**Background**

Builders of clamping and pressing fixtures need more push than the usual cylinder of this width gives, and have no room for a wider one. They want a compact double-acting pneumatic cylinder that bolts to their existing plates. The machine's own slides guide the tool. We expect to sell 3,000 a year.

We are a pneumatics maker with sawing, turning, milling, grinding, presses and a leak-test bench. We buy castings, extrusions, mouldings, forgings, sheet metal, springs, heat treatment, coatings and catalogue parts.

**Goals**

- Push at least 1,250 N and pull at least 550 N at 6 bar (pressure times area), over the whole stroke.
- Stroke 40 mm, +1.5/0.
- Stop a 1 kg tool arriving at 1 m/s, at either end, without an outside stop.
- Two million double strokes without service.
- Factory cost of 40 euros or less.

**Constraints**

- Body within 60 x 60 mm, and 200 mm between mounting faces. Mass up to 1.5 kg.
- Mounting to ISO 21287 at both ends: four M6 screws on a 38 mm square, reaching in up to 16 mm, tightened to 6 N m. The front plate is up to 12 mm thick with a 35 mm centring hole; the rear locates on a 9 mm pin, 2 mm high.
- Rod end M12 x 1.25, about 22 mm long, with room for a spanner in front of the plate.
- Both hoses leave from one side at the rear. G1/8 ports preferred, M5 accepted.
- Customers' magnetic T-slot switches, 6.1 mm wide and 5 mm high, must fit on the other three sides.
- Supply 6 bar, at times 10 bar, through a 5/2 valve.
- Workshop air with dust and oil mist, 5 to 60 °C.

The designer's answer:

**More thrust than one bore can hold**

I start with the push. At 6 bar, 1,250 N needs 2,083 mm2, which in one piston is a bore of 51.5 mm. The mounting screws sit on a 38 mm square, so their centres are 26.9 mm from the axis. Ties in line with them would cut into such a bore. Ties further out would share the corners with the switch slots, since a 60 mm body leaves 4.2 mm of wall at mid-side and the switches are 5 mm high. That leaves about 2 mm of metal between slot, tie and mounting thread, so I drop the single piston. A toggle multiplies force, but not evenly over 40 mm of stroke, and a wedge needs a longer stroke to drive it.

That leaves pistons in line on one rod. Three of 32 mm bore would give about 1,310 N, but three chambers of 60.5 mm, two plates of 21 mm and two covers of 15 mm make 253.5 mm, and I have 200. Two of 40 mm bore, joined by a 12 mm rod, give π/4 x (2 x 40² − 12²) = 2,400 mm2: 1,440 N at 6 bar and 2,400 N at 10 bar. The body is cover, barrel, plate, barrel, cover: 172 mm.

For the return I could pressurise both pistons. The front one alone, round a 16 mm rod, has 1,056 mm2 and pulls 633 N at 6 bar, which is enough. So the chamber ahead of the rear piston only breathes, through a sintered bronze filter in the plate's side. That saves a set of drillings, and the cost aim decides it. The price is that this chamber draws in workshop air; if tests show wear, the 100 µm filter must be finer.

**Air to the front from ports at the rear**

Advance air must reach the backs of both pistons. A wall channel for the front one would need more drillings and joint seals, so I make the connecting rod hollow. Air enters the rear chamber, goes in at the rod's rear end through a 3.5 mm bore and leaves by a 3 mm cross hole behind the front piston. With the rod drawn in, that hole stands in a 16 mm well in the plate, and the rod's spanner flats end 2.3 mm short of the plate seal's groove.

Return air does need a wall channel. It is 3.2 mm across in the barrels, 24 mm from the axis, with an O-ring at each of its four joints. The barrel has two such channels, mirrored, so that it fits with either end forward.

I would like G1/8 ports. Between the 13 mm counterbores of the corner screws there is 25 mm. Two threads of 9.7 mm leave 5.6 mm for three walls and put the centres under 12 mm apart, while the fittings' hexagons are 13 mm. A longer cover that clears the counterbores still has the screw holes. With 2 mm of wall to them the centres come 15.5 mm apart, and a 13 mm socket, about 18 mm across, hits the next fitting. I take two M5 ports 18 mm apart.

**Ties and mounting screws in the same four corners**

The tie rods want the same corners as the mounting threads. Threads tapped in aluminium beside separate ties would need a wider body, so each corner gets a steel sleeve nut at both ends, threaded M6 inside. An M6 stud enters its inner end by 8 mm and the customer's screw enters its outer end. The stud starts 18 mm behind the mounting face, clear of the 16 mm screw.

At 10 bar the four studs share 2,400 N: 600 N each, or 30 MPa on 20.1 mm2. A landing asks more: cushions sunk 0.95 mm press with about 6,200 N, or 1,550 N each. At 6 N m the mounting screw may add about 6 / (0.2 x 0.006) = 5,000 N: 326 MPa in all, against 640 MPa for class 8.8. The ties' own torque is still to be set.

**Stopping at 40 mm**

Each piston carries a polyurethane cushion in both faces, 1.3 mm proud. Two land together at each end. The travel is 60.5 − 2 x (3.5 spigot + 1.3 cushion + 5.2 half piston) = 40.5 mm, which leaves half a millimetre for scatter.

The tool and about 0.3 kg of rods and pistons bring 0.65 J at 1 m/s. With an assumed modulus of 50 MPa, two cushions have about 6,500 N/mm and sink about 0.95 mm at 10 bar, push included. Notches in their faces let air past while they rest on a cover.

**Pistons, rods and seals**

A piston is two like halves of aluminium 6061, clamped back to back with a ring magnet between them. A slit acetal guide ring, 39.75 mm across, keeps metal off the bore. Two million double strokes on moving seals point to lip seals, not O-rings; these are polyurethane, and each half carries one facing its own chamber.

The output rod is stainless 303, ground to 15.95 mm, in an oil-filled bronze bush 20 mm long. Its M8 x 1 stub passes through the front piston into the connecting rod. At 10 N m that joint is clamped with 10 / (0.2 x 0.008) = 6.2 kN. The rear piston's nut gets 7 N m, or 4.4 kN, which is about 150 MPa in the hollow stub. With the twist of tightening, both stubs come near the 190 MPa at which annealed 303 may yield, so cold-drawn bar must be specified. A wiping lip on the rod seal keeps dust out.

**Making 3,000 a year**

Aluminium is settled by mass and by the switches. The two barrels hold about 142 cm3: 0.38 kg, against 1.1 kg in steel, which would also screen the magnets. 6,000 barrels a year pay for an extrusion die, so slots, corner voids and channels come free. Only the ends and the bore are cut. A second, solid profile serves both covers and the plate; they are sawn, turned, drilled and anodised. Drillings must be straight, so the passages in the covers are made of meeting holes, and a pressed-in 4 mm ball closes the open end.

Piston halves are turned from bar, one shape four times. The 24,000 sleeve nuts are cold-headed, then drilled and tapped. Seals, cushions and guide rings are injection moulded. Studs, nuts, balls, O-rings, bush, magnets and filter are bought.

**Putting it together**

1. Press the balls, bush and filter in; fit the seals to the covers, plate and piston halves.
2. Build the front piston on the output rod and screw on the connecting rod with threadlocker.
3. Slide on the front barrel, then the plate.
4. Build the rear piston and tighten its nut.
5. Add the rear barrel and both covers.
6. Put in the studs, each already locked in a rear sleeve nut, and tighten the front ones crosswise.

**Against the brief**

- Push: met, 1,440 N against 1,250. Pull: met, 633 N against 550. Seal drag comes off both; I estimate 60 N at 1 bar, to be tested.
- Stroke, 40 to 41.5 mm: 40.5 mm between cushions, and about 41 mm when 10 bar squeezes them at both ends. Not shown until the tolerances are added up.
- Stopping 1 kg at 1 m/s: to be tested, since the modulus is assumed. If scatter lets one cushion land alone at 10 bar, metal will meet; tolerances must rule that out, or the cushions stand prouder, in barrels made longer to keep the stroke.
- Two million double strokes: to be tested.
- Cost: not costed; the parts list must be priced against 40 euros before release. The single-piston return, two profiles, like piston halves and bought parts serve it.
- Size: met, 54.5 mm square (limit 60) and 172 mm long (limit 200). Mass: met, about 1.2 kg by estimate (limit 1.5).
- Mounting: met; M6 on 38 mm at both ends, a 34.85 mm boss, and a 9 mm recess 2.1 mm deep.
- Rod end: met, M12 x 1.25 and 22 mm long; the flats start 10 mm in front of a 12 mm plate.
- Hoses on one side at the rear: met, two for the 5/2 valve. G1/8: missed; the accepted M5 is used, and it will limit speed.
- Switches: the slots, 6.5 x 5.3 mm, fit on three sides; switching is to be tested.
- 10 bar: met in the barrel. Its thinnest wall away from the ends is 2.1 mm, so 1 MPa x 20 / 2.1 gives 9.5 MPa, where 6063-T6 bears 170. The studs are covered above.
- Dust, oil mist and 5 to 60 °C: to be tested.

Nothing stops the rod turning, so the tool nut must be tightened with a spanner on the rod's flats.

design.py (build123d, millimetres) builds the pieces and their assembly, and ends with product, the parts list, where each made piece names the folder of its shop programs. Its other words: bodies: what moves as one, the first standing still; joins: how the copies of a body hold; joints: a tree, each at 0 in the pose drawn; holds_by: the pair that keeps a setting, or hand, or load; stops: copies that meet at the end of a range; order: each copy with the way it comes from, and how far; show: about six seconds of the product at work; yearly: how many are made in a year; spec: the ratings, loads, sizes and flows of such a product.

FILE: design.py
"""Two-stage compact pneumatic cylinder, 40 mm bore, 40 mm stroke.

Every piece is built about the cylinder's axis as its z; y is up, where that matters.
"""
from math import cos, isclose, pi, radians, sin, tan

from build123d import *


BORE, STROKE = 40, 40
BAR_MOST = 10  # at the usual 6 bar both pistons push with 1440 N, and the front one pulls with 633 N

# Extruded sections
COVER_SIZE, BARREL_SIZE = 54.5, 54
SIDE_FLAT, SIDE_R, CORNER_R = 18, 20, 1  # the sides curve in beyond the flat
SLOT_PITCH, SLOT_FLOOR, SLOT_LIP, SLOT_R = 15, 21.7, 25.2, 0.4  # for T-slot proximity switches, 6.1 x 5
COVER_SLOT, BARREL_SLOT = (5.6, 7), (5.1, 6.5)  # width at the mouth, and inside
COVER_L, BARREL_L, PLATE_L = 15, 60.5, 21
BODY_L = 2 * COVER_L + 2 * BARREL_L + PLATE_L

# Corner screws and tie studs; the mounting face of ISO 21287: four M6 on a 38 mm square
SCREW_PITCH, MOUNT_D, MOUNT_P = 38, 6, 1
HEAD_D, HEAD_H, HEAD_EDGE = 12, 4.5, 0.6
SOCKET_AF, SOCKET_DEPTH, SOCKET_MOUTH = 6.1, 4, 7.2  # takes a 6 mm key
SOCKET_TURNS = (25, -8, -15, 0)
COUNTERBORE_D, COUNTERBORE_DEPTH, COUNTERBORE_MOUTH = 13, 4.7, 13.6
SHANK_D, SCREW_L, SHANK_EDGE, NECK_R = 8.5, 26, 0.4, 0.2
SHANK_HOLE, CORNER_VOID, STUD_HOLE, STUD_L = 8.8, 9, 6.4, 136  # in covers, barrels and plate

# Spigots and barrel O-rings
SPIGOT_D, SPIGOT_L, EDGE, FINE_EDGE = BORE - 0.08, 3.5, 0.3, 0.2
GLAND_D, GLAND_AT, GLAND_W, BARREL_RING = 37.6, 0.7, 1.85, (37.5, 1.5)  # the ring seals beyond the lead-in
LEAD_IN, LEAD_ANGLE = 1.2, 20  # at each end of the bore; its mouth is wider than O-rings and lips

# Front cover
BOSS_D, BOSS_H, BOSS_EDGE, MOUTH_D = 35 - 0.15, 9.5, 1, 18.5  # 35 d11, to centre in a mounting plate
MOUTH_L, WIPER_SEAT_D, WIPER_L = 1.5, 21, 4.5  # the rod seal has a groove of its own
BUSH_D, BUSH_L, BUSH_PRESS = 22, 20, 0.04  # ISO 2795 bush, s7 outside, in a seat that is H7 after anodising
BUSH_OVER = 0.03  # its bore is F7 as sold, and closes to 16 H7 on the mandrel that presses it in

# Air passages; AIR_ANGLE is taken from the top, toward the right
AIR_ANGLE, PLUG_R, BALL_D, SPOT_D, SPOT_DEPTH = 25, 20.7, 4, 6, 0.5
SEAT_D, SEAT_DEPTH, BALL_DEPTH = 3.94, 9, 2.6
AIR_D, CHANNEL_D, CHANNEL_R = 3, 3.2, 24
RECESS_D, RECESS_DEPTH, PASSAGE_RING = 7, 1.2, (4, 1.5)
LINK_SLANT, LINK_L = 38, 8  # from the channel to the front plugged hole
DIVE_SLANT, DIVE_L = 40, 8.5  # from the channel down to the return port, below its thread
DIVE_FACE_D, DIVE_FACE_DEPTH = 3.4, 1.8  # a spot face square to that drilling, inside the O-ring's seat
FEED_R, FEED_SLANT, FEED_L = 14.5, 25, 12  # from the front chamber to the plugged hole
PORT_D, PORT_P, PORT_THREAD = 5, 0.8, 6  # M5 ports, for fittings with up to 4 of thread
PORT_X, PORT_FACE_D, PORT_FACE_DEPTH = 9, 13, 0.2  # room for a 10 mm socket; the spot face takes the sealing ring
PORT_MOUTH, PORT_DEPTH, DROP_Y = 5.4, 12, 12  # the advance port goes on down to the rear plugged hole
POCKET_D, POCKET_DEPTH = 19, 8  # room for the piston nut
CENTRING_D, CENTRING_DEPTH = 9, 2.1  # centring recess of ISO 21287

# Intermediate plate
WELL_D, WELL_DEPTH, PLATE_BORE = 16, 18, 12.4
MID_GROOVE_D, MID_GROOVE_W = 18, 4.15
VENT_R, FILTER_D, FILTER_L, FILTER_SEAT, FILTER_PRESS = 15, 5, 3, 4, 0.03

# Pistons, each of two like halves
HALF_L, PISTON_D, RIM_D, RIM_W = 5.2, 37.8, 36.5, 0.8
CUP_GROOVE_D, CUP_GROOVE_W = 34, 2.5
HUB_D, HUB_L, HUB_PLAY, MAGNET_D, RING_W = 24, 1.05, 0.15, 36, 2
GUIDE_D, GUIDE_W, GUIDE_RIB_D, GUIDE_SLIT = BORE - 0.25, 3.6, 36.5, 1.5
GATE_FLOOR_D, GATE_MOUTH_D, GATE_DEPTH = 2, 2.6, 0.6  # a pocket keeps the guide ring's gate off the lip seal
DISH_D, DISH_DEPTH, BEAD_D, BEAD_W = 28, 2, 29, 0.9
STUB_GLAND_D, STUB_GLAND_W, STUB_RING = 9.6, 1.2, (7.8, 1)
CUSHION_BORE, NOTCHES, NOTCH_W, NOTCH_DEPTH = 22, 6, 3, 1
CUSHION_PROUD = 1.3  # two cushions land at each end; a blow of 0.7 J sinks them 0.75 at 6 bar and 1 at 10 bar
WEB = 2 * (HALF_L - DISH_DEPTH)

# Lip seals
LIP_PRESS, LIP_TIP, LIP_BEVEL, HEEL_PLAY, SEAL_PLAY = 0.3, 0.4, 0.6, 0.15, 0.2
WIPER_NOSE, WIPER_NOSE_D = 1.4, 18.2

# Rods; the rod end takes M12 x 1.25 clevises (ISO 8140) and rod eyes (ISO 8139)
ROD_D, ROD_OUT = 16, 28
THREAD_D, THREAD_P, THREAD_L, TIP_EDGE = 12, 1.25, 22, 1
FLATS_AF, FLATS_L, NOSE_D, NOSE_L, FLATS_TURN = 13, 6, 15.7, 6.5, 30
ROD_NUT, NUT_TURN = (THREAD_D, 18, 6), 6  # ISO 8675: thread, across flats, height
RELIEF_D, RELIEF_W, ROD_PLAY = 10.2, 2.5, 0.05
STUB_D, STUB_P, STUB_PLAY, STUB_SEAT, STUB_EDGE = 8, 1, 0.03, 5.4, 0.7
STUB_CREST = 7.95  # the major diameter of M8 x 1 - 6g, so that the pistons slide over it
FRONT_STUB_L, REAR_STUB_L, PISTON_NUT = 16.5, 15, (STUB_D, 13, 6.8)  # the nut is ISO 8673
TUBE_D, TUBE_BORE, TUBE_BORE_L, STUB_BORE = 12, 7, 60, 3.5
TUBE_TAP_L, CROSS_AT, TUBE_LEAD, TUBE_AF = 12.5, 16, 1, 10  # flats and cross hole never reach the plate seal

# Places along the axis, from the front face, with the rod drawn in
STAGE = BARREL_L + PLATE_L
TRAVEL = BARREL_L - 2 * (SPIGOT_L + CUSHION_PROUD + HALF_L)  # between the cushions: the stroke is held to +1.5/0
PLATE_AT, REAR_AT = COVER_L + BARREL_L, BODY_L - COVER_L
REAR_PISTON = REAR_AT - SPIGOT_L - CUSHION_PROUD - HALF_L
FRONT_PISTON = REAR_PISTON - STAGE
ROD_L = ROD_OUT + FRONT_PISTON - WEB / 2
TUBE_L = STAGE - WEB
BOSS_TOP, AXIS_H = COVER_L + BOSS_H, COVER_SIZE / 2
WIPER_Z, MID_GROOVE_Z = BOSS_TOP - MOUTH_L, PLATE_L + SPIGOT_L - WELL_DEPTH - MID_GROOVE_W
BORE_MOUTH = BORE + 2 * LEAD_IN * tan(radians(LEAD_ANGLE))
POINT = tan(radians(31)) / 2  # length of a drill's point for each mm of its diameter
UP = (Align.CENTER, Align.CENTER, Align.MIN)


def polar(r, angle=AIR_ANGLE):
    return r * sin(radians(angle)), r * cos(radians(angle))


def slanted(r, angle, z, slant):
    """Start and direction of a drilling that leans away from the axis by slant."""
    return Vector(*polar(r, angle), z), Vector(*polar(sin(radians(slant)), angle), cos(radians(slant)))


CORNERS = [(sx * SCREW_PITCH / 2, sy * SCREW_PITCH / 2) for sx, sy in ((-1, 1), (1, 1), (1, -1), (-1, -1))]
CHANNEL, REAR_CHANNEL = polar(CHANNEL_R), polar(CHANNEL_R, -AIR_ANGLE)
FRONT_PLUG, REAR_PLUG = polar(PLUG_R), (PORT_X, DROP_Y)
FRONT_LINK = slanted(CHANNEL_R, AIR_ANGLE, RECESS_DEPTH, -LINK_SLANT)
DIVE = Vector(*REAR_CHANNEL, RECESS_DEPTH), Vector(0, 0, 1).rotate(Axis.X, DIVE_SLANT)
FEED = slanted(FEED_R, AIR_ANGLE, -SPIGOT_L, FEED_SLANT)
GATE_R, GATE_Z = (PISTON_D + GUIDE_D) / 4, GUIDE_W / 2 - GATE_DEPTH
BUSH_SEAT = [(BUSH_D + 2 * EDGE, -SPIGOT_L), (BUSH_D, EDGE - SPIGOT_L), (BUSH_D, BUSH_L - SPIGOT_L)]


def turned(points, mode=Mode.ADD):
    """Revolves an outline of (diameter, z) points about z."""
    with BuildSketch(Plane.XZ) as sketch:
        Polygon(*[(d / 2, z) for d, z in points], align=None)
    return revolve(sketch.sketch, Axis.Z, mode=mode)


def drilled(start, way, d, depth, lead=0):
    """Cuts a blind hole with its drill's point; lead starts it ahead of a slanted face."""
    with BuildPart(mode=Mode.PRIVATE) as drill:
        turned([(0, -lead), (d, -lead), (d, depth), (0, depth + POINT * d)])
    add(Plane(start, z_dir=way) * drill.part, mode=Mode.SUBTRACT)


def outer_section(size, slot):
    """The extruded outline: plain on top, two sensor slots in each other side."""
    mouth, inside = slot
    outward = (Align.MIN, Align.CENTER)
    with BuildSketch() as outline:
        RectangleRounded(size, 2 * (SIDE_FLAT + SIDE_R), SIDE_R)
        Rectangle(2 * size, size, mode=Mode.INTERSECT)
        fillet([v for v in outline.vertices() if abs(v.Y) > SLOT_LIP], CORNER_R)
        with PolarLocations(SLOT_FLOOR, 3, start_angle=180, angular_range=270):
            with Locations((0, -SLOT_PITCH / 2), (0, SLOT_PITCH / 2)):
                RectangleRounded(SLOT_LIP - SLOT_FLOOR, inside, SLOT_R / 2, align=outward, mode=Mode.SUBTRACT)
                Rectangle(size, mouth, align=outward, mode=Mode.SUBTRACT)
        lips = [v for v in outline.vertices() if isclose(abs(2 * min(abs(v.X), abs(v.Y)) - SLOT_PITCH), mouth)]
        fillet(lips, SLOT_R)
    return outline.sketch


def spigot(z, way):
    """Adds a spigot, with the groove for its O-ring, to the face at z."""
    steps = [(0, 0), (SPIGOT_D, 0), (SPIGOT_D, GLAND_AT), (GLAND_D, GLAND_AT), (GLAND_D, GLAND_AT + GLAND_W),
             (SPIGOT_D, GLAND_AT + GLAND_W), (SPIGOT_D, SPIGOT_L - FINE_EDGE), (SPIGOT_D - 2 * FINE_EDGE, SPIGOT_L), (0, SPIGOT_L)]
    turned([(d, z + way * h) for d, h in steps])


def cover_blank(channel, plug):
    """What both covers share: the spigot, the screw holes, the passage recess and the spot face for the ball."""
    with BuildPart(mode=Mode.PRIVATE) as cover:
        extrude(outer_section(COVER_SIZE, COVER_SLOT), COVER_L)
        spigot(0, -1)
        with Locations(Pos(Z=COVER_L)):
            with Locations(*CORNERS):
                CounterBoreHole(SHANK_HOLE / 2, COUNTERBORE_D / 2, COUNTERBORE_DEPTH)
                CounterSinkHole(SHANK_HOLE / 2, COUNTERBORE_MOUTH / 2, counter_sink_angle=118)
            with Locations(plug):
                Hole(SPOT_D / 2, SPOT_DEPTH)
        with Locations(channel):
            Hole(RECESS_D / 2, RECESS_DEPTH)
    return cover.part


def make_front_cover():
    """Guides and seals the rod; its plugged hole joins the wall channel to the front chamber."""
    with BuildPart() as cover:
        add(cover_blank(CHANNEL, FRONT_PLUG))
        with Locations((0, 0, COVER_L)):
            Cylinder(BOSS_D / 2, BOSS_H, align=UP)
        chamfer(cover.edges().sort_by(Axis.Z)[-1], BOSS_EDGE)
        Hole(MOUTH_D / 2)
        turned([(0, -SPIGOT_L), *BUSH_SEAT, (0, BUSH_L - SPIGOT_L)], Mode.SUBTRACT)
        with Locations((0, 0, WIPER_Z - WIPER_L)):
            Cylinder(WIPER_SEAT_D / 2, WIPER_L, align=UP, mode=Mode.SUBTRACT)
        drilled((*FRONT_PLUG, COVER_L), (0, 0, -1), SEAT_D, SEAT_DEPTH)
        drilled(*FRONT_LINK, AIR_D, LINK_L, lead=AIR_D / 2)
        drilled(*FEED, AIR_D, FEED_L, lead=AIR_D / 2)
    return cover.part


def make_rear_cover():
    """Has both ports: one feeds the rear chamber, the other the wall channel."""
    with BuildPart() as cover:
        add(cover_blank(REAR_CHANNEL, REAR_PLUG))
        with Locations((0, 0, -SPIGOT_L)):
            Hole(POCKET_D / 2, POCKET_DEPTH)
        with Locations((0, 0, COVER_L)):
            Hole(CENTRING_D / 2, CENTRING_DEPTH)
        for x, depth in ((-PORT_X, PORT_DEPTH), (PORT_X, AXIS_H - DROP_Y)):  # return port and advance port, M5
            drilled((x, AXIS_H, COVER_L / 2), (0, -1, 0), PORT_D - PORT_P, depth)
            with Locations(Plane((x, AXIS_H, COVER_L / 2), z_dir=(0, 1, 0))):
                Hole(PORT_FACE_D / 2, PORT_FACE_DEPTH)
                with Locations((0, 0, -PORT_FACE_DEPTH)):
                    CounterSinkHole(PORT_D / 2, PORT_MOUTH / 2, PORT_THREAD - PORT_FACE_DEPTH, 120)
        with Locations((*REAR_PLUG, COVER_L)):
            Hole(SEAT_D / 2)
        with BuildSketch(Plane(DIVE[0], z_dir=DIVE[1])):
            Circle(DIVE_FACE_D / 2)
        extrude(amount=DIVE_FACE_DEPTH, both=True, mode=Mode.SUBTRACT)
        drilled(*DIVE, AIR_D, DIVE_L)
    return cover.part


def make_intermediate_plate():
    with BuildPart() as plate:
        extrude(outer_section(COVER_SIZE, COVER_SLOT), PLATE_L)
        spigot(0, -1)
        spigot(PLATE_L, 1)
        top, groove = PLATE_L + SPIGOT_L, MID_GROOVE_Z
        turned([(0, -SPIGOT_L), (PLATE_BORE, -SPIGOT_L), (PLATE_BORE, groove), (MID_GROOVE_D, groove),
                (MID_GROOVE_D, groove + MID_GROOVE_W), (WELL_D, groove + MID_GROOVE_W), (WELL_D, top - EDGE),
                (WELL_D + 2 * EDGE, top), (0, top)], Mode.SUBTRACT)
        with Locations(*CORNERS):
            Hole(STUD_HOLE / 2)
        with Locations(CHANNEL):
            Hole(AIR_D / 2)
        with Locations(CHANNEL, (*CHANNEL, PLATE_L)):
            Hole(RECESS_D / 2, RECESS_DEPTH)
        # The vent of the chamber ahead of the rear piston
        drilled((-VENT_R, 0, -SPIGOT_L), (0, 0, 1), AIR_D, SPIGOT_L + PLATE_L / 2)
        drilled((-AXIS_H, 0, PLATE_L / 2), (1, 0, 0), AIR_D, AXIS_H - VENT_R)
        drilled((-AXIS_H, 0, PLATE_L / 2), (1, 0, 0), FILTER_D, FILTER_SEAT)
        with Locations(Plane((-AXIS_H, 0, PLATE_L / 2), z_dir=(-1, 0, 0))):
            CounterSinkHole(FILTER_D / 2, FILTER_D / 2 + EDGE, FILTER_SEAT, 90)
    return plate.part


def barrel_section(bore):
    with BuildSketch() as tube:
        add(outer_section(BARREL_SIZE, BARREL_SLOT))
        Circle(bore / 2, mode=Mode.SUBTRACT)
        with Locations(*CORNERS):
            Circle(CORNER_VOID / 2, mode=Mode.SUBTRACT)
        with Locations(CHANNEL, REAR_CHANNEL):  # two channels, so that it fits either way round
            Circle(CHANNEL_D / 2, mode=Mode.SUBTRACT)
    return tube.sketch


def make_barrel():
    with BuildPart() as barrel:
        extrude(barrel_section(BORE), BARREL_L)
        for z, way in ((0, 1), (BARREL_L, -1)):
            turned([(0, z), (BORE_MOUTH, z), (BORE, z + way * LEAD_IN), (0, z + way * LEAD_IN)], Mode.SUBTRACT)
    return barrel.part


def make_corner_screw():
    """A sleeve nut of class 8.8: the tie stud takes its inner end, a mounting screw (6 N m) its outer end."""
    tip = HEAD_H - SCREW_L
    with BuildPart() as screw:
        turned([(MOUNT_D, tip), (SHANK_D - 2 * SHANK_EDGE, tip), (SHANK_D, tip + SHANK_EDGE), (SHANK_D, 0), (HEAD_D, 0),
                (HEAD_D, HEAD_H - HEAD_EDGE), (HEAD_D - 2 * HEAD_EDGE, HEAD_H), (SOCKET_MOUTH, HEAD_H),
                (MOUNT_D, HEAD_H - (SOCKET_MOUTH - MOUNT_D) / 2)])
        fillet(screw.edges().filter_by(GeomType.CIRCLE).filter_by_position(Axis.Z, 0, 0).sort_by(SortBy.RADIUS)[0], NECK_R)
        with BuildSketch(Plane.XY.offset(HEAD_H)):
            RegularPolygon(SOCKET_AF / 2, 6, major_radius=False)
        extrude(amount=-SOCKET_DEPTH, mode=Mode.SUBTRACT)
    return screw.part


def stub(length):
    """The outline of a piston's seat and the M8 x 1 beyond it; the shoulder is at z = 0."""
    return [(STUB_CREST - 2 * STUB_EDGE, -length), (STUB_CREST, STUB_EDGE - length), (STUB_CREST, -STUB_SEAT),
            (STUB_D - STUB_PLAY, EDGE - STUB_SEAT), (STUB_D - STUB_PLAY, 0)]


def flats(af, z):
    """Cuts two spanner flats, from z upward."""
    with Locations((0, 0, z)), PolarLocations(af / 2, 2, start_angle=90):
        Box(ROD_D, ROD_D, FLATS_L, align=(Align.MIN, Align.CENTER, Align.MIN), mode=Mode.SUBTRACT)


def make_output_rod():
    d, tip = ROD_D - ROD_PLAY, ROD_L + THREAD_L
    with BuildPart() as rod:
        turned([(0, -FRONT_STUB_L), *stub(FRONT_STUB_L), (d - 2 * EDGE, 0), (d, EDGE), (d, ROD_L - NOSE_L - EDGE),
                (NOSE_D, ROD_L - NOSE_L), (NOSE_D, ROD_L - EDGE), (NOSE_D - 2 * EDGE, ROD_L), (RELIEF_D, ROD_L),
                (RELIEF_D, ROD_L + RELIEF_W), (THREAD_D, ROD_L + RELIEF_W), (THREAD_D, tip - TIP_EDGE),
                (THREAD_D - 2 * TIP_EDGE, tip), (0, tip)])
        flats(FLATS_AF, ROD_L - FLATS_L)
    return rod.part


def make_connecting_rod():
    """Hollow: it leads the advance air to the back of the front piston. A spanner on its flats tightens it."""
    d = TUBE_D - ROD_PLAY
    with BuildPart() as rod:
        turned([(STUB_BORE, -REAR_STUB_L), *stub(REAR_STUB_L), (d - 2 * EDGE, 0), (d, TUBE_LEAD), (d, TUBE_L - EDGE),
                (d - 2 * EDGE, TUBE_L), (STUB_D, TUBE_L), (STUB_D, TUBE_L - TUBE_TAP_L), (STUB_BORE, TUBE_L - TUBE_TAP_L)])
        drilled((0, 0, TUBE_L), (0, 0, -1), TUBE_BORE, TUBE_BORE_L)
        flats(TUBE_AF, TUBE_L - CROSS_AT - FLATS_L / 2)
        with Locations(Plane((0, 0, TUBE_L - CROSS_AT), z_dir=(0, 1, 0))):
            Hole(AIR_D / 2)
    return rod.part


def make_piston_half():
    hub, cup, floor = HUB_D - HUB_PLAY, HALF_L - RIM_W - CUP_GROOVE_W, HALF_L - DISH_DEPTH
    with BuildPart() as half:
        turned([(STUB_GLAND_D + 2 * FINE_EDGE, 0), (hub, 0), (hub, HUB_L), (PISTON_D, HUB_L), (PISTON_D, cup), (CUP_GROOVE_D, cup),
                (CUP_GROOVE_D, HALF_L - RIM_W), (RIM_D, HALF_L - RIM_W), (RIM_D, HALF_L - EDGE), (RIM_D - 2 * EDGE, HALF_L),
                (DISH_D + 2 * EDGE, HALF_L), (DISH_D, HALF_L - EDGE), (DISH_D, floor + BEAD_W), (BEAD_D, floor + BEAD_W),
                (BEAD_D, floor), (STUB_D + 2 * EDGE, floor), (STUB_D, floor - EDGE), (STUB_D, STUB_GLAND_W),
                (STUB_GLAND_D, STUB_GLAND_W), (STUB_GLAND_D, FINE_EDGE)])
    return half.part


def cup(inner, outer, groove_w):
    """The outline of a U-cup as moulded: its heel at z = 0, its lips pressing on both diameters.

    Beyond each sealing edge a bevel leads the lip in, and keeps the mould's parting at the tip off the sealed face.
    """
    h, mid, root = groove_w - SEAL_PLAY, (inner + outer) / 2, (outer - inner) / 8
    return [(inner + 2 * HEEL_PLAY, 0), (inner - 2 * LIP_PRESS, h - LIP_BEVEL), (inner, h), (inner + 2 * LIP_TIP, h),
            (mid - root, h / 2), (mid + root, h / 2),
            (outer - 2 * LIP_TIP, h), (outer, h), (outer + 2 * LIP_PRESS, h - LIP_BEVEL), (outer - 2 * HEEL_PLAY, 0)]


def make_piston_seal():
    with BuildPart() as seal:
        turned(cup(CUP_GROOVE_D, BORE, CUP_GROOVE_W))
    return seal.part


def make_plate_seal():
    with BuildPart() as seal:
        turned(cup(TUBE_D, MID_GROOVE_D, MID_GROOVE_W))
    return seal.part


def make_rod_seal():
    """A U-cup with a wiping nose on its heel; the mouth of the boss backs the nose, so that pressure can't lift it off the rod."""
    with BuildPart() as seal:
        turned([*cup(ROD_D, WIPER_SEAT_D, WIPER_L), (MOUTH_D - HEEL_PLAY, 0),
                (WIPER_NOSE_D, -WIPER_NOSE), (ROD_D - 2 * LIP_PRESS, -WIPER_NOSE)])
    return seal.part


def make_cushion():
    """Snaps into a piston's dish; the notches let air past while it lies on the cover."""
    h, bead = DISH_DEPTH + CUSHION_PROUD, BEAD_W - SEAL_PLAY / 2
    with BuildPart() as cushion:
        turned([(CUSHION_BORE, 0), (DISH_D, 0), (BEAD_D - SEAL_PLAY, bead / 2), (BEAD_D - SEAL_PLAY, bead),
                (DISH_D, bead), (DISH_D, h), (CUSHION_BORE, h)])
        with BuildSketch(Plane.XY.offset(h)), PolarLocations(DISH_D / 2, NOTCHES):
            Rectangle(DISH_D / 2, NOTCH_W)
        extrude(amount=-NOTCH_DEPTH, mode=Mode.SUBTRACT)
    return cushion.part


def ring(inner, outer, length):
    with BuildPart() as piece:
        with BuildSketch():
            Circle(outer / 2)
            Circle(inner / 2, mode=Mode.SUBTRACT)
        extrude(amount=length)
    return piece.part

def gate_pocket():
    """The room that is sunk into one end of the guide ring, opposite the slit."""
    with BuildPart(mode=Mode.PRIVATE) as pocket, Locations((GATE_R, 0, GATE_Z)):
        Cone(GATE_FLOOR_D / 2, GATE_MOUTH_D / 2, GATE_DEPTH, align=UP)
    return pocket.part


def make_guide_ring():
    """Sits on the turned lands of both halves, its rib between them and clear of the magnet; slit, so that it can't grow tight."""
    with BuildPart() as guide:
        Cylinder(GUIDE_D / 2, GUIDE_W)
        Hole(GUIDE_RIB_D / 2)
        with Locations(Pos(Z=RING_W / 2), Rot(X=180) * Pos(Z=RING_W / 2)):
            Cylinder(PISTON_D / 2, GUIDE_W, align=UP, mode=Mode.SUBTRACT)
        Box(GUIDE_D, GUIDE_SLIT, GUIDE_W, align=(Align.MAX, Align.CENTER, Align.CENTER), mode=Mode.SUBTRACT)
        add(gate_pocket(), mode=Mode.SUBTRACT)
    return guide.part


def make_bush():
    with BuildPart() as bush:
        add(ring(ROD_D + BUSH_OVER, BUSH_D + BUSH_PRESS, BUSH_L))
        chamfer(bush.edges().filter_by(GeomType.CIRCLE), EDGE)
    return bush.part


def make_o_ring(bore, cord):
    with BuildPart() as o_ring:
        Torus((bore + cord) / 2, cord / 2)
    return o_ring.part


def make_nut(d, af, h):
    sink = 0.04 * d  # the thread is countersunk to 1.08 d
    with BuildPart() as nut:
        with BuildSketch():
            RegularPolygon(af / 2, 6, major_radius=False)
        extrude(amount=h)
        turned([(d, sink), (d + 2 * sink, 0), (af, 0), (af + h * 3**0.5, h / 2), (af, h), (d + 2 * sink, h), (d, h - sink)], Mode.INTERSECT)
    return nut.part


def make_pin(d, length):
    with BuildPart() as pin:
        Cylinder(d / 2, length, align=(Align.CENTER, Align.CENTER, Align.MAX))
    return pin.part


def make_ball():
    with BuildPart() as ball:
        Sphere(BALL_D / 2)
    return ball.part


def ahead(y, across=(0, 0), turn=0):
    """A place y behind the front face, with the piece's z pointing to the front."""
    return Location((across[0], y, AXIS_H + across[1]), (90, 0, turn))


def astern(y, across=(0, 0)):
    """The same, with the piece's z pointing to the rear."""
    return ahead(y, across) * Rot(Y=180)


if __name__ == "__main__":
    barrel, screw, stud, ball = make_barrel(), make_corner_screw(), make_pin(MOUNT_D, STUD_L), make_ball()
    half, piston_seal, guide, cushion = make_piston_half(), make_piston_seal(), make_guide_ring(), make_cushion()
    barrel_ring, passage_ring, stub_ring = (make_o_ring(*size) for size in (BARREL_RING, PASSAGE_RING, STUB_RING))
    magnet = ring(HUB_D, MAGNET_D, RING_W)
    halves = [way(y) for y in (FRONT_PISTON, REAR_PISTON) for way in (ahead, astern)]
    joints = [astern(COVER_L), ahead(PLATE_AT), astern(PLATE_AT + PLATE_L), ahead(REAR_AT)]  # z points into the barrel
    assembly = Compound(children=[
        ahead(COVER_L) * make_front_cover(),  # Front cover-1
        *[ahead(y) * barrel for y in (PLATE_AT, REAR_AT)],  # Barrel
        ahead(PLATE_AT + PLATE_L) * make_intermediate_plate(),  # Intermediate plate-1
        astern(REAR_AT) * make_rear_cover(),  # Rear cover-1
        *[ahead(COUNTERBORE_DEPTH, c, turn) * screw for c, turn in zip(CORNERS, SOCKET_TURNS)],  # Corner screw
        *[astern(BODY_L - COUNTERBORE_DEPTH, c) * screw for c in CORNERS],  # Corner screw
        *[ahead((BODY_L - STUD_L) / 2, c) * stud for c in CORNERS],  # Tie stud
        ahead(BALL_DEPTH, FRONT_PLUG) * ball,  # Ball plug-1
        astern(BODY_L - BALL_DEPTH) * Pos(*REAR_PLUG) * ball,  # Ball plug-2
        *[joint * Pos(Z=GLAND_AT + GLAND_W / 2) * barrel_ring for joint in joints],  # Barrel O-ring
        *[ahead((joint * Pos(Z=-RECESS_DEPTH / 2)).position.Y, CHANNEL) * passage_ring for joint in joints],  # Passage O-ring
        astern(MOUTH_L - BOSS_H) * make_rod_seal(),  # Rod seal-1
        ahead(COVER_L + SPIGOT_L) * make_bush(),  # Bush-1
        ahead(PLATE_AT + PLATE_L - MID_GROOVE_Z) * make_plate_seal(),  # Plate seal-1
        Location((FILTER_SEAT - FILTER_L - AXIS_H, PLATE_AT + PLATE_L / 2, AXIS_H), (0, -90, 0)) * make_pin(FILTER_D + FILTER_PRESS, FILTER_L),  # Vent filter-1
        ahead(FRONT_PISTON - WEB / 2, turn=-FLATS_TURN) * make_output_rod(),  # Output rod-1
        ahead(-ROD_OUT, turn=NUT_TURN) * make_nut(*ROD_NUT),  # Rod nut-1
        ahead(REAR_PISTON - WEB / 2) * make_connecting_rod(),  # Connecting rod-1
        astern(REAR_PISTON + WEB / 2) * make_nut(*PISTON_NUT),  # Piston nut-1
        *[place * half for place in halves],  # Piston half
        *[place * Pos(Z=HALF_L - RIM_W - CUP_GROOVE_W) * piston_seal for place in halves],  # Piston seal
        *[place * Pos(Z=STUB_GLAND_W / 2) * stub_ring for place in halves],  # Piston O-ring
        *[place * Pos(Z=-RING_W / 2) * magnet for place in halves[::2]],  # Magnet
        *[place * guide for place in halves[::2]],  # Guide ring
        *[place * Pos(Z=WEB / 2) * cushion for place in halves],  # Cushion
    ])


def copies(name, *numbers):
    return [f"{name}-{n}" for n in numbers]


def thread(male, d, pitch, z0, z1):
    return {"male": male, "d": d, "pitch": pitch, "from": [0, 0, z0], "to": [0, 0, z1]}


def put(names, way=None, travel=20):
    return {"put": names, "from": way, "travel": travel} if way else {"put": names}


def piston_half(n, way):
    return {"group": f"half {n}", "steps": [put([f"Piston half-{n}"]), put([f"Piston seal-{n}"], way), put([f"Cushion-{n}"], way)]}


def piston(n):
    """The O-rings go over the thread on a sleeve, between the halves, and meet their glands only on the plain seat."""
    first, second = 2 * n - 1, 2 * n
    return [put([name], REAR, 25) for name in (f"@half {first}", f"Piston O-ring-{first}", f"Piston O-ring-{second}",
                                               f"Magnet-{n}", f"Guide ring-{n}", f"@half {second}")]


FRONT, REAR, LEFT = [0, -1, 0], [0, 1, 0], [-1, 0, 0]
FOUR = (1, 2, 3, 4)
PUSH_AREA, PULL_AREA = pi / 4 * (2 * BORE**2 - TUBE_D**2), pi / 4 * (BORE**2 - ROD_D**2)
PROFILE = {"material": "aluminium 6063-T6", "finish": "anodised aluminium"}
RUBBER = {"material": "rubber NBR", "finish": "black rubber"}
URETHANE = {"material": "TPU", "finish": "black rubber"}  # seals 85 Shore A, cushions 95

product = {
    "name": "Two-stage compact pneumatic cylinder, 40 x 40",
    "yearly": 3000,
    "pieces": {
        "Front cover": {"folder": "front_cover", **PROFILE},
        "Barrel": {"folder": "barrel", **PROFILE},
        "Intermediate plate": {"folder": "intermediate_plate", **PROFILE},
        "Rear cover": {"folder": "rear_cover", **PROFILE},
        "Corner screw": {"folder": "corner_screw", "material": "bolt steel 23MnB4", "finish": "zinc steel",
                         "threads": [thread(False, MOUNT_D, MOUNT_P, HEAD_H - SCREW_L, HEAD_H - SOCKET_DEPTH)]},
        "Output rod": {"folder": "output_rod", "material": "stainless steel 303", "finish": "stainless steel",
                       "threads": [thread(True, THREAD_D, THREAD_P, ROD_L + RELIEF_W, ROD_L + THREAD_L),
                                   thread(True, STUB_D, STUB_P, -FRONT_STUB_L, -STUB_SEAT)]},
        "Connecting rod": {"folder": "connecting_rod", "material": "stainless steel 303", "finish": "stainless steel",
                           "threads": [thread(False, STUB_D, STUB_P, TUBE_L - TUBE_TAP_L, TUBE_L),
                                       thread(True, STUB_D, STUB_P, -REAR_STUB_L, -STUB_SEAT)]},
        "Piston half": {"folder": "piston_half", "material": "aluminium 6061-T6", "finish": "aluminium"},
        "Piston seal": {"folder": "piston_seal", **URETHANE},
        "Plate seal": {"folder": "plate_seal", **URETHANE},
        "Rod seal": {"folder": "rod_seal", **URETHANE},
        "Cushion": {"folder": "cushion", **URETHANE},
        "Guide ring": {"folder": "guide_ring", "material": "acetal (POM)", "finish": "white plastic"},
        "Tie stud": {"bought": f"ROD M{MOUNT_D}x{STUD_L}", "material": "bolt steel 23MnB4", "finish": "zinc steel"},  # class 8.8
        "Rod nut": {"bought": f"ISO4035 M{THREAD_D}x{THREAD_P}", "finish": "zinc steel"},
        "Piston nut": {"bought": f"ISO4032 M{STUB_D}x{STUB_P}", "finish": "zinc steel"},
        "Ball plug": {"bought": f"BALL {BALL_D}"},
        "Barrel O-ring": {"bought": "ORING {}x{}".format(*BARREL_RING), **RUBBER},
        "Passage O-ring": {"bought": "ORING {}x{}".format(*PASSAGE_RING), **RUBBER},
        "Piston O-ring": {"bought": "ORING {}x{}".format(*STUB_RING), **RUBBER},
        "Bush": {"bought": f"oil-filled sintered bronze bush {ROD_D} x {BUSH_D} x {BUSH_L}", "material": "sintered bronze", "finish": "bronze", "grams": 24},
        "Vent filter": {"bought": f"porous sintered bronze filter {FILTER_D} x {FILTER_L}, 100 um", "material": "sintered bronze", "finish": "bronze", "grams": 0.3},
        "Magnet": {"bought": f"bonded ferrite ring magnet {MAGNET_D} x {HUB_D} x {RING_W}", "material": "ferrite", "finish": "dark grey plastic", "grams": 4},
    },
    "bodies": {
        "frame": ["Front cover-1"],
        "rod": ["Output rod-1", "Rod nut-1", "Connecting rod-1", "Piston nut-1", *copies("Piston half", *FOUR),
                *copies("Piston seal", *FOUR), *copies("Piston O-ring", *FOUR), *copies("Magnet", 1, 2),
                *copies("Guide ring", 1, 2), *copies("Cushion", *FOUR)],
    },
    "joins": [["Ball plug-1", "Front cover-1", "press"], ["Ball plug-2", "Rear cover-1", "press"],
              ["Bush-1", "Front cover-1", "press"], ["Vent filter-1", "Intermediate plate-1", "press"],
              *[[f"Cushion-{n}", f"Piston half-{n}", "snap"] for n in FOUR],
              ["Connecting rod-1", "Output rod-1", "glue"], ["Piston nut-1", "Connecting rod-1", "glue"],
              *[[f"Tie stud-{n}", f"Corner screw-{n + 4}", "glue"] for n in FOUR]],
    # Nothing keeps the rod from turning; air pressure holds it at either end
    "joints": [{"name": "stroke", "type": "turn-slide", "on": "frame", "moves": "rod", "at": [0, 0, AXIS_H], "axis": FRONT,
                "range": [0, TRAVEL], "holds_by": "load"}],
    "stops": [{"joint": "stroke.slide", "at": 0, "between": ["Cushion-4", "Rear cover-1"]},
              {"joint": "stroke.slide", "at": 0, "between": ["Cushion-2", "Intermediate plate-1"]},
              {"joint": "stroke.slide", "at": TRAVEL, "between": ["Cushion-1", "Front cover-1"]},
              {"joint": "stroke.slide", "at": TRAVEL, "between": ["Cushion-3", "Intermediate plate-1"]}],
    "order": [
        # A sizing mandrel presses the bush onto its shoulder, where it stays: the rod seal is folded in through the mouth
        {"group": "front cover", "steps": [
            put(["Front cover-1"]), put(["Ball plug-1"], FRONT), put(["Bush-1"], REAR, 30), put(["Rod seal-1"], FRONT),
            put(["Barrel O-ring-1", "Passage O-ring-1"], REAR)]},
        {"group": "plate", "steps": [
            put(["Intermediate plate-1"]), put(["Vent filter-1"], LEFT), put(["Plate seal-1"], FRONT, 30),
            put(["Barrel O-ring-2", "Passage O-ring-2"], FRONT), put(["Barrel O-ring-3", "Passage O-ring-3"], REAR)]},
        {"group": "rear cover", "steps": [
            put(["Rear cover-1"]), put(["Ball plug-2"], REAR), put(["Barrel O-ring-4", "Passage O-ring-4"], FRONT)]},
        piston_half(1, FRONT), piston_half(2, REAR), piston_half(3, FRONT), piston_half(4, REAR),
        # Each stud is locked 8 deep in a rear screw first, so that it can't wander as the front one is tightened
        *[{"group": f"tie {n}", "steps": [put([f"Corner screw-{n + 4}"]), put([f"Tie stud-{n}"], FRONT)]} for n in FOUR],
        # The rods are drawn together by their flats with 10 N m (6.2 kN), which also holds against the nut's 7 N m (4.4 kN)
        put(["Output rod-1"]), *piston(1), put(["Connecting rod-1"], REAR),
        put(["Barrel-1"], REAR, 150), put(["@plate"], REAR, 95),
        *piston(2), put(["Piston nut-1"], REAR), put(["Barrel-2"], REAR, 70),
        put(["@front cover"], FRONT, 75), put(["@rear cover"], REAR),
        *[put([f"@tie {n}"], REAR, 160) for n in FOUR], put(copies("Corner screw", *FOUR), FRONT, 30),
        put(["Rod nut-1"], FRONT, 25),
    ],
    "show": [{"move": {"stroke.slide": to}, "seconds": 1.5} for to in (TRAVEL, 0, TRAVEL, 0)],
    "spec": {
        "size": [COVER_SIZE, BODY_L + ROD_OUT + THREAD_L, COVER_SIZE], "grams": 1200,
        "mates": [["Rear cover-1", f"M{PORT_D}"], ["Output rod-1", f"M{THREAD_D}x{THREAD_P}"], ["Corner screw-1", f"M{MOUNT_D}"],
                  ["Front cover-1", f"holes {SCREW_PITCH}"]],
        "loads": [{"in": "Barrel-1", "bar": BAR_MOST}, {"in": "Barrel-2", "bar": BAR_MOST},
                  {"on": "Output rod-1", "newtons": round(PUSH_AREA * BAR_MOST / 10), "way": REAR, "at": [0, -ROD_OUT, AXIS_H]},
                  {"on": "Output rod-1", "newtons": round(PULL_AREA * BAR_MOST / 10), "way": FRONT, "at": [0, -ROD_OUT, AXIS_H]}],
        "flows": [  # from the advance port to the back of the front piston, and from the return port to its front
            {"of": "air", "bar": BAR_MOST, "bore": 2.5, "in": [-PORT_X, REAR_AT + COVER_L / 2, COVER_SIZE - 2],
             "out": [0, PLATE_AT, AXIS_H + (WELL_D + TUBE_D) / 4]},
            {"of": "air", "bar": BAR_MOST, "bore": 2.5, "in": [PORT_X, REAR_AT + COVER_L / 2, COVER_SIZE - 2],
             "out": [0, COVER_L + STROKE / 2, AXIS_H + (BORE + ROD_D) / 4]}],
    },
}
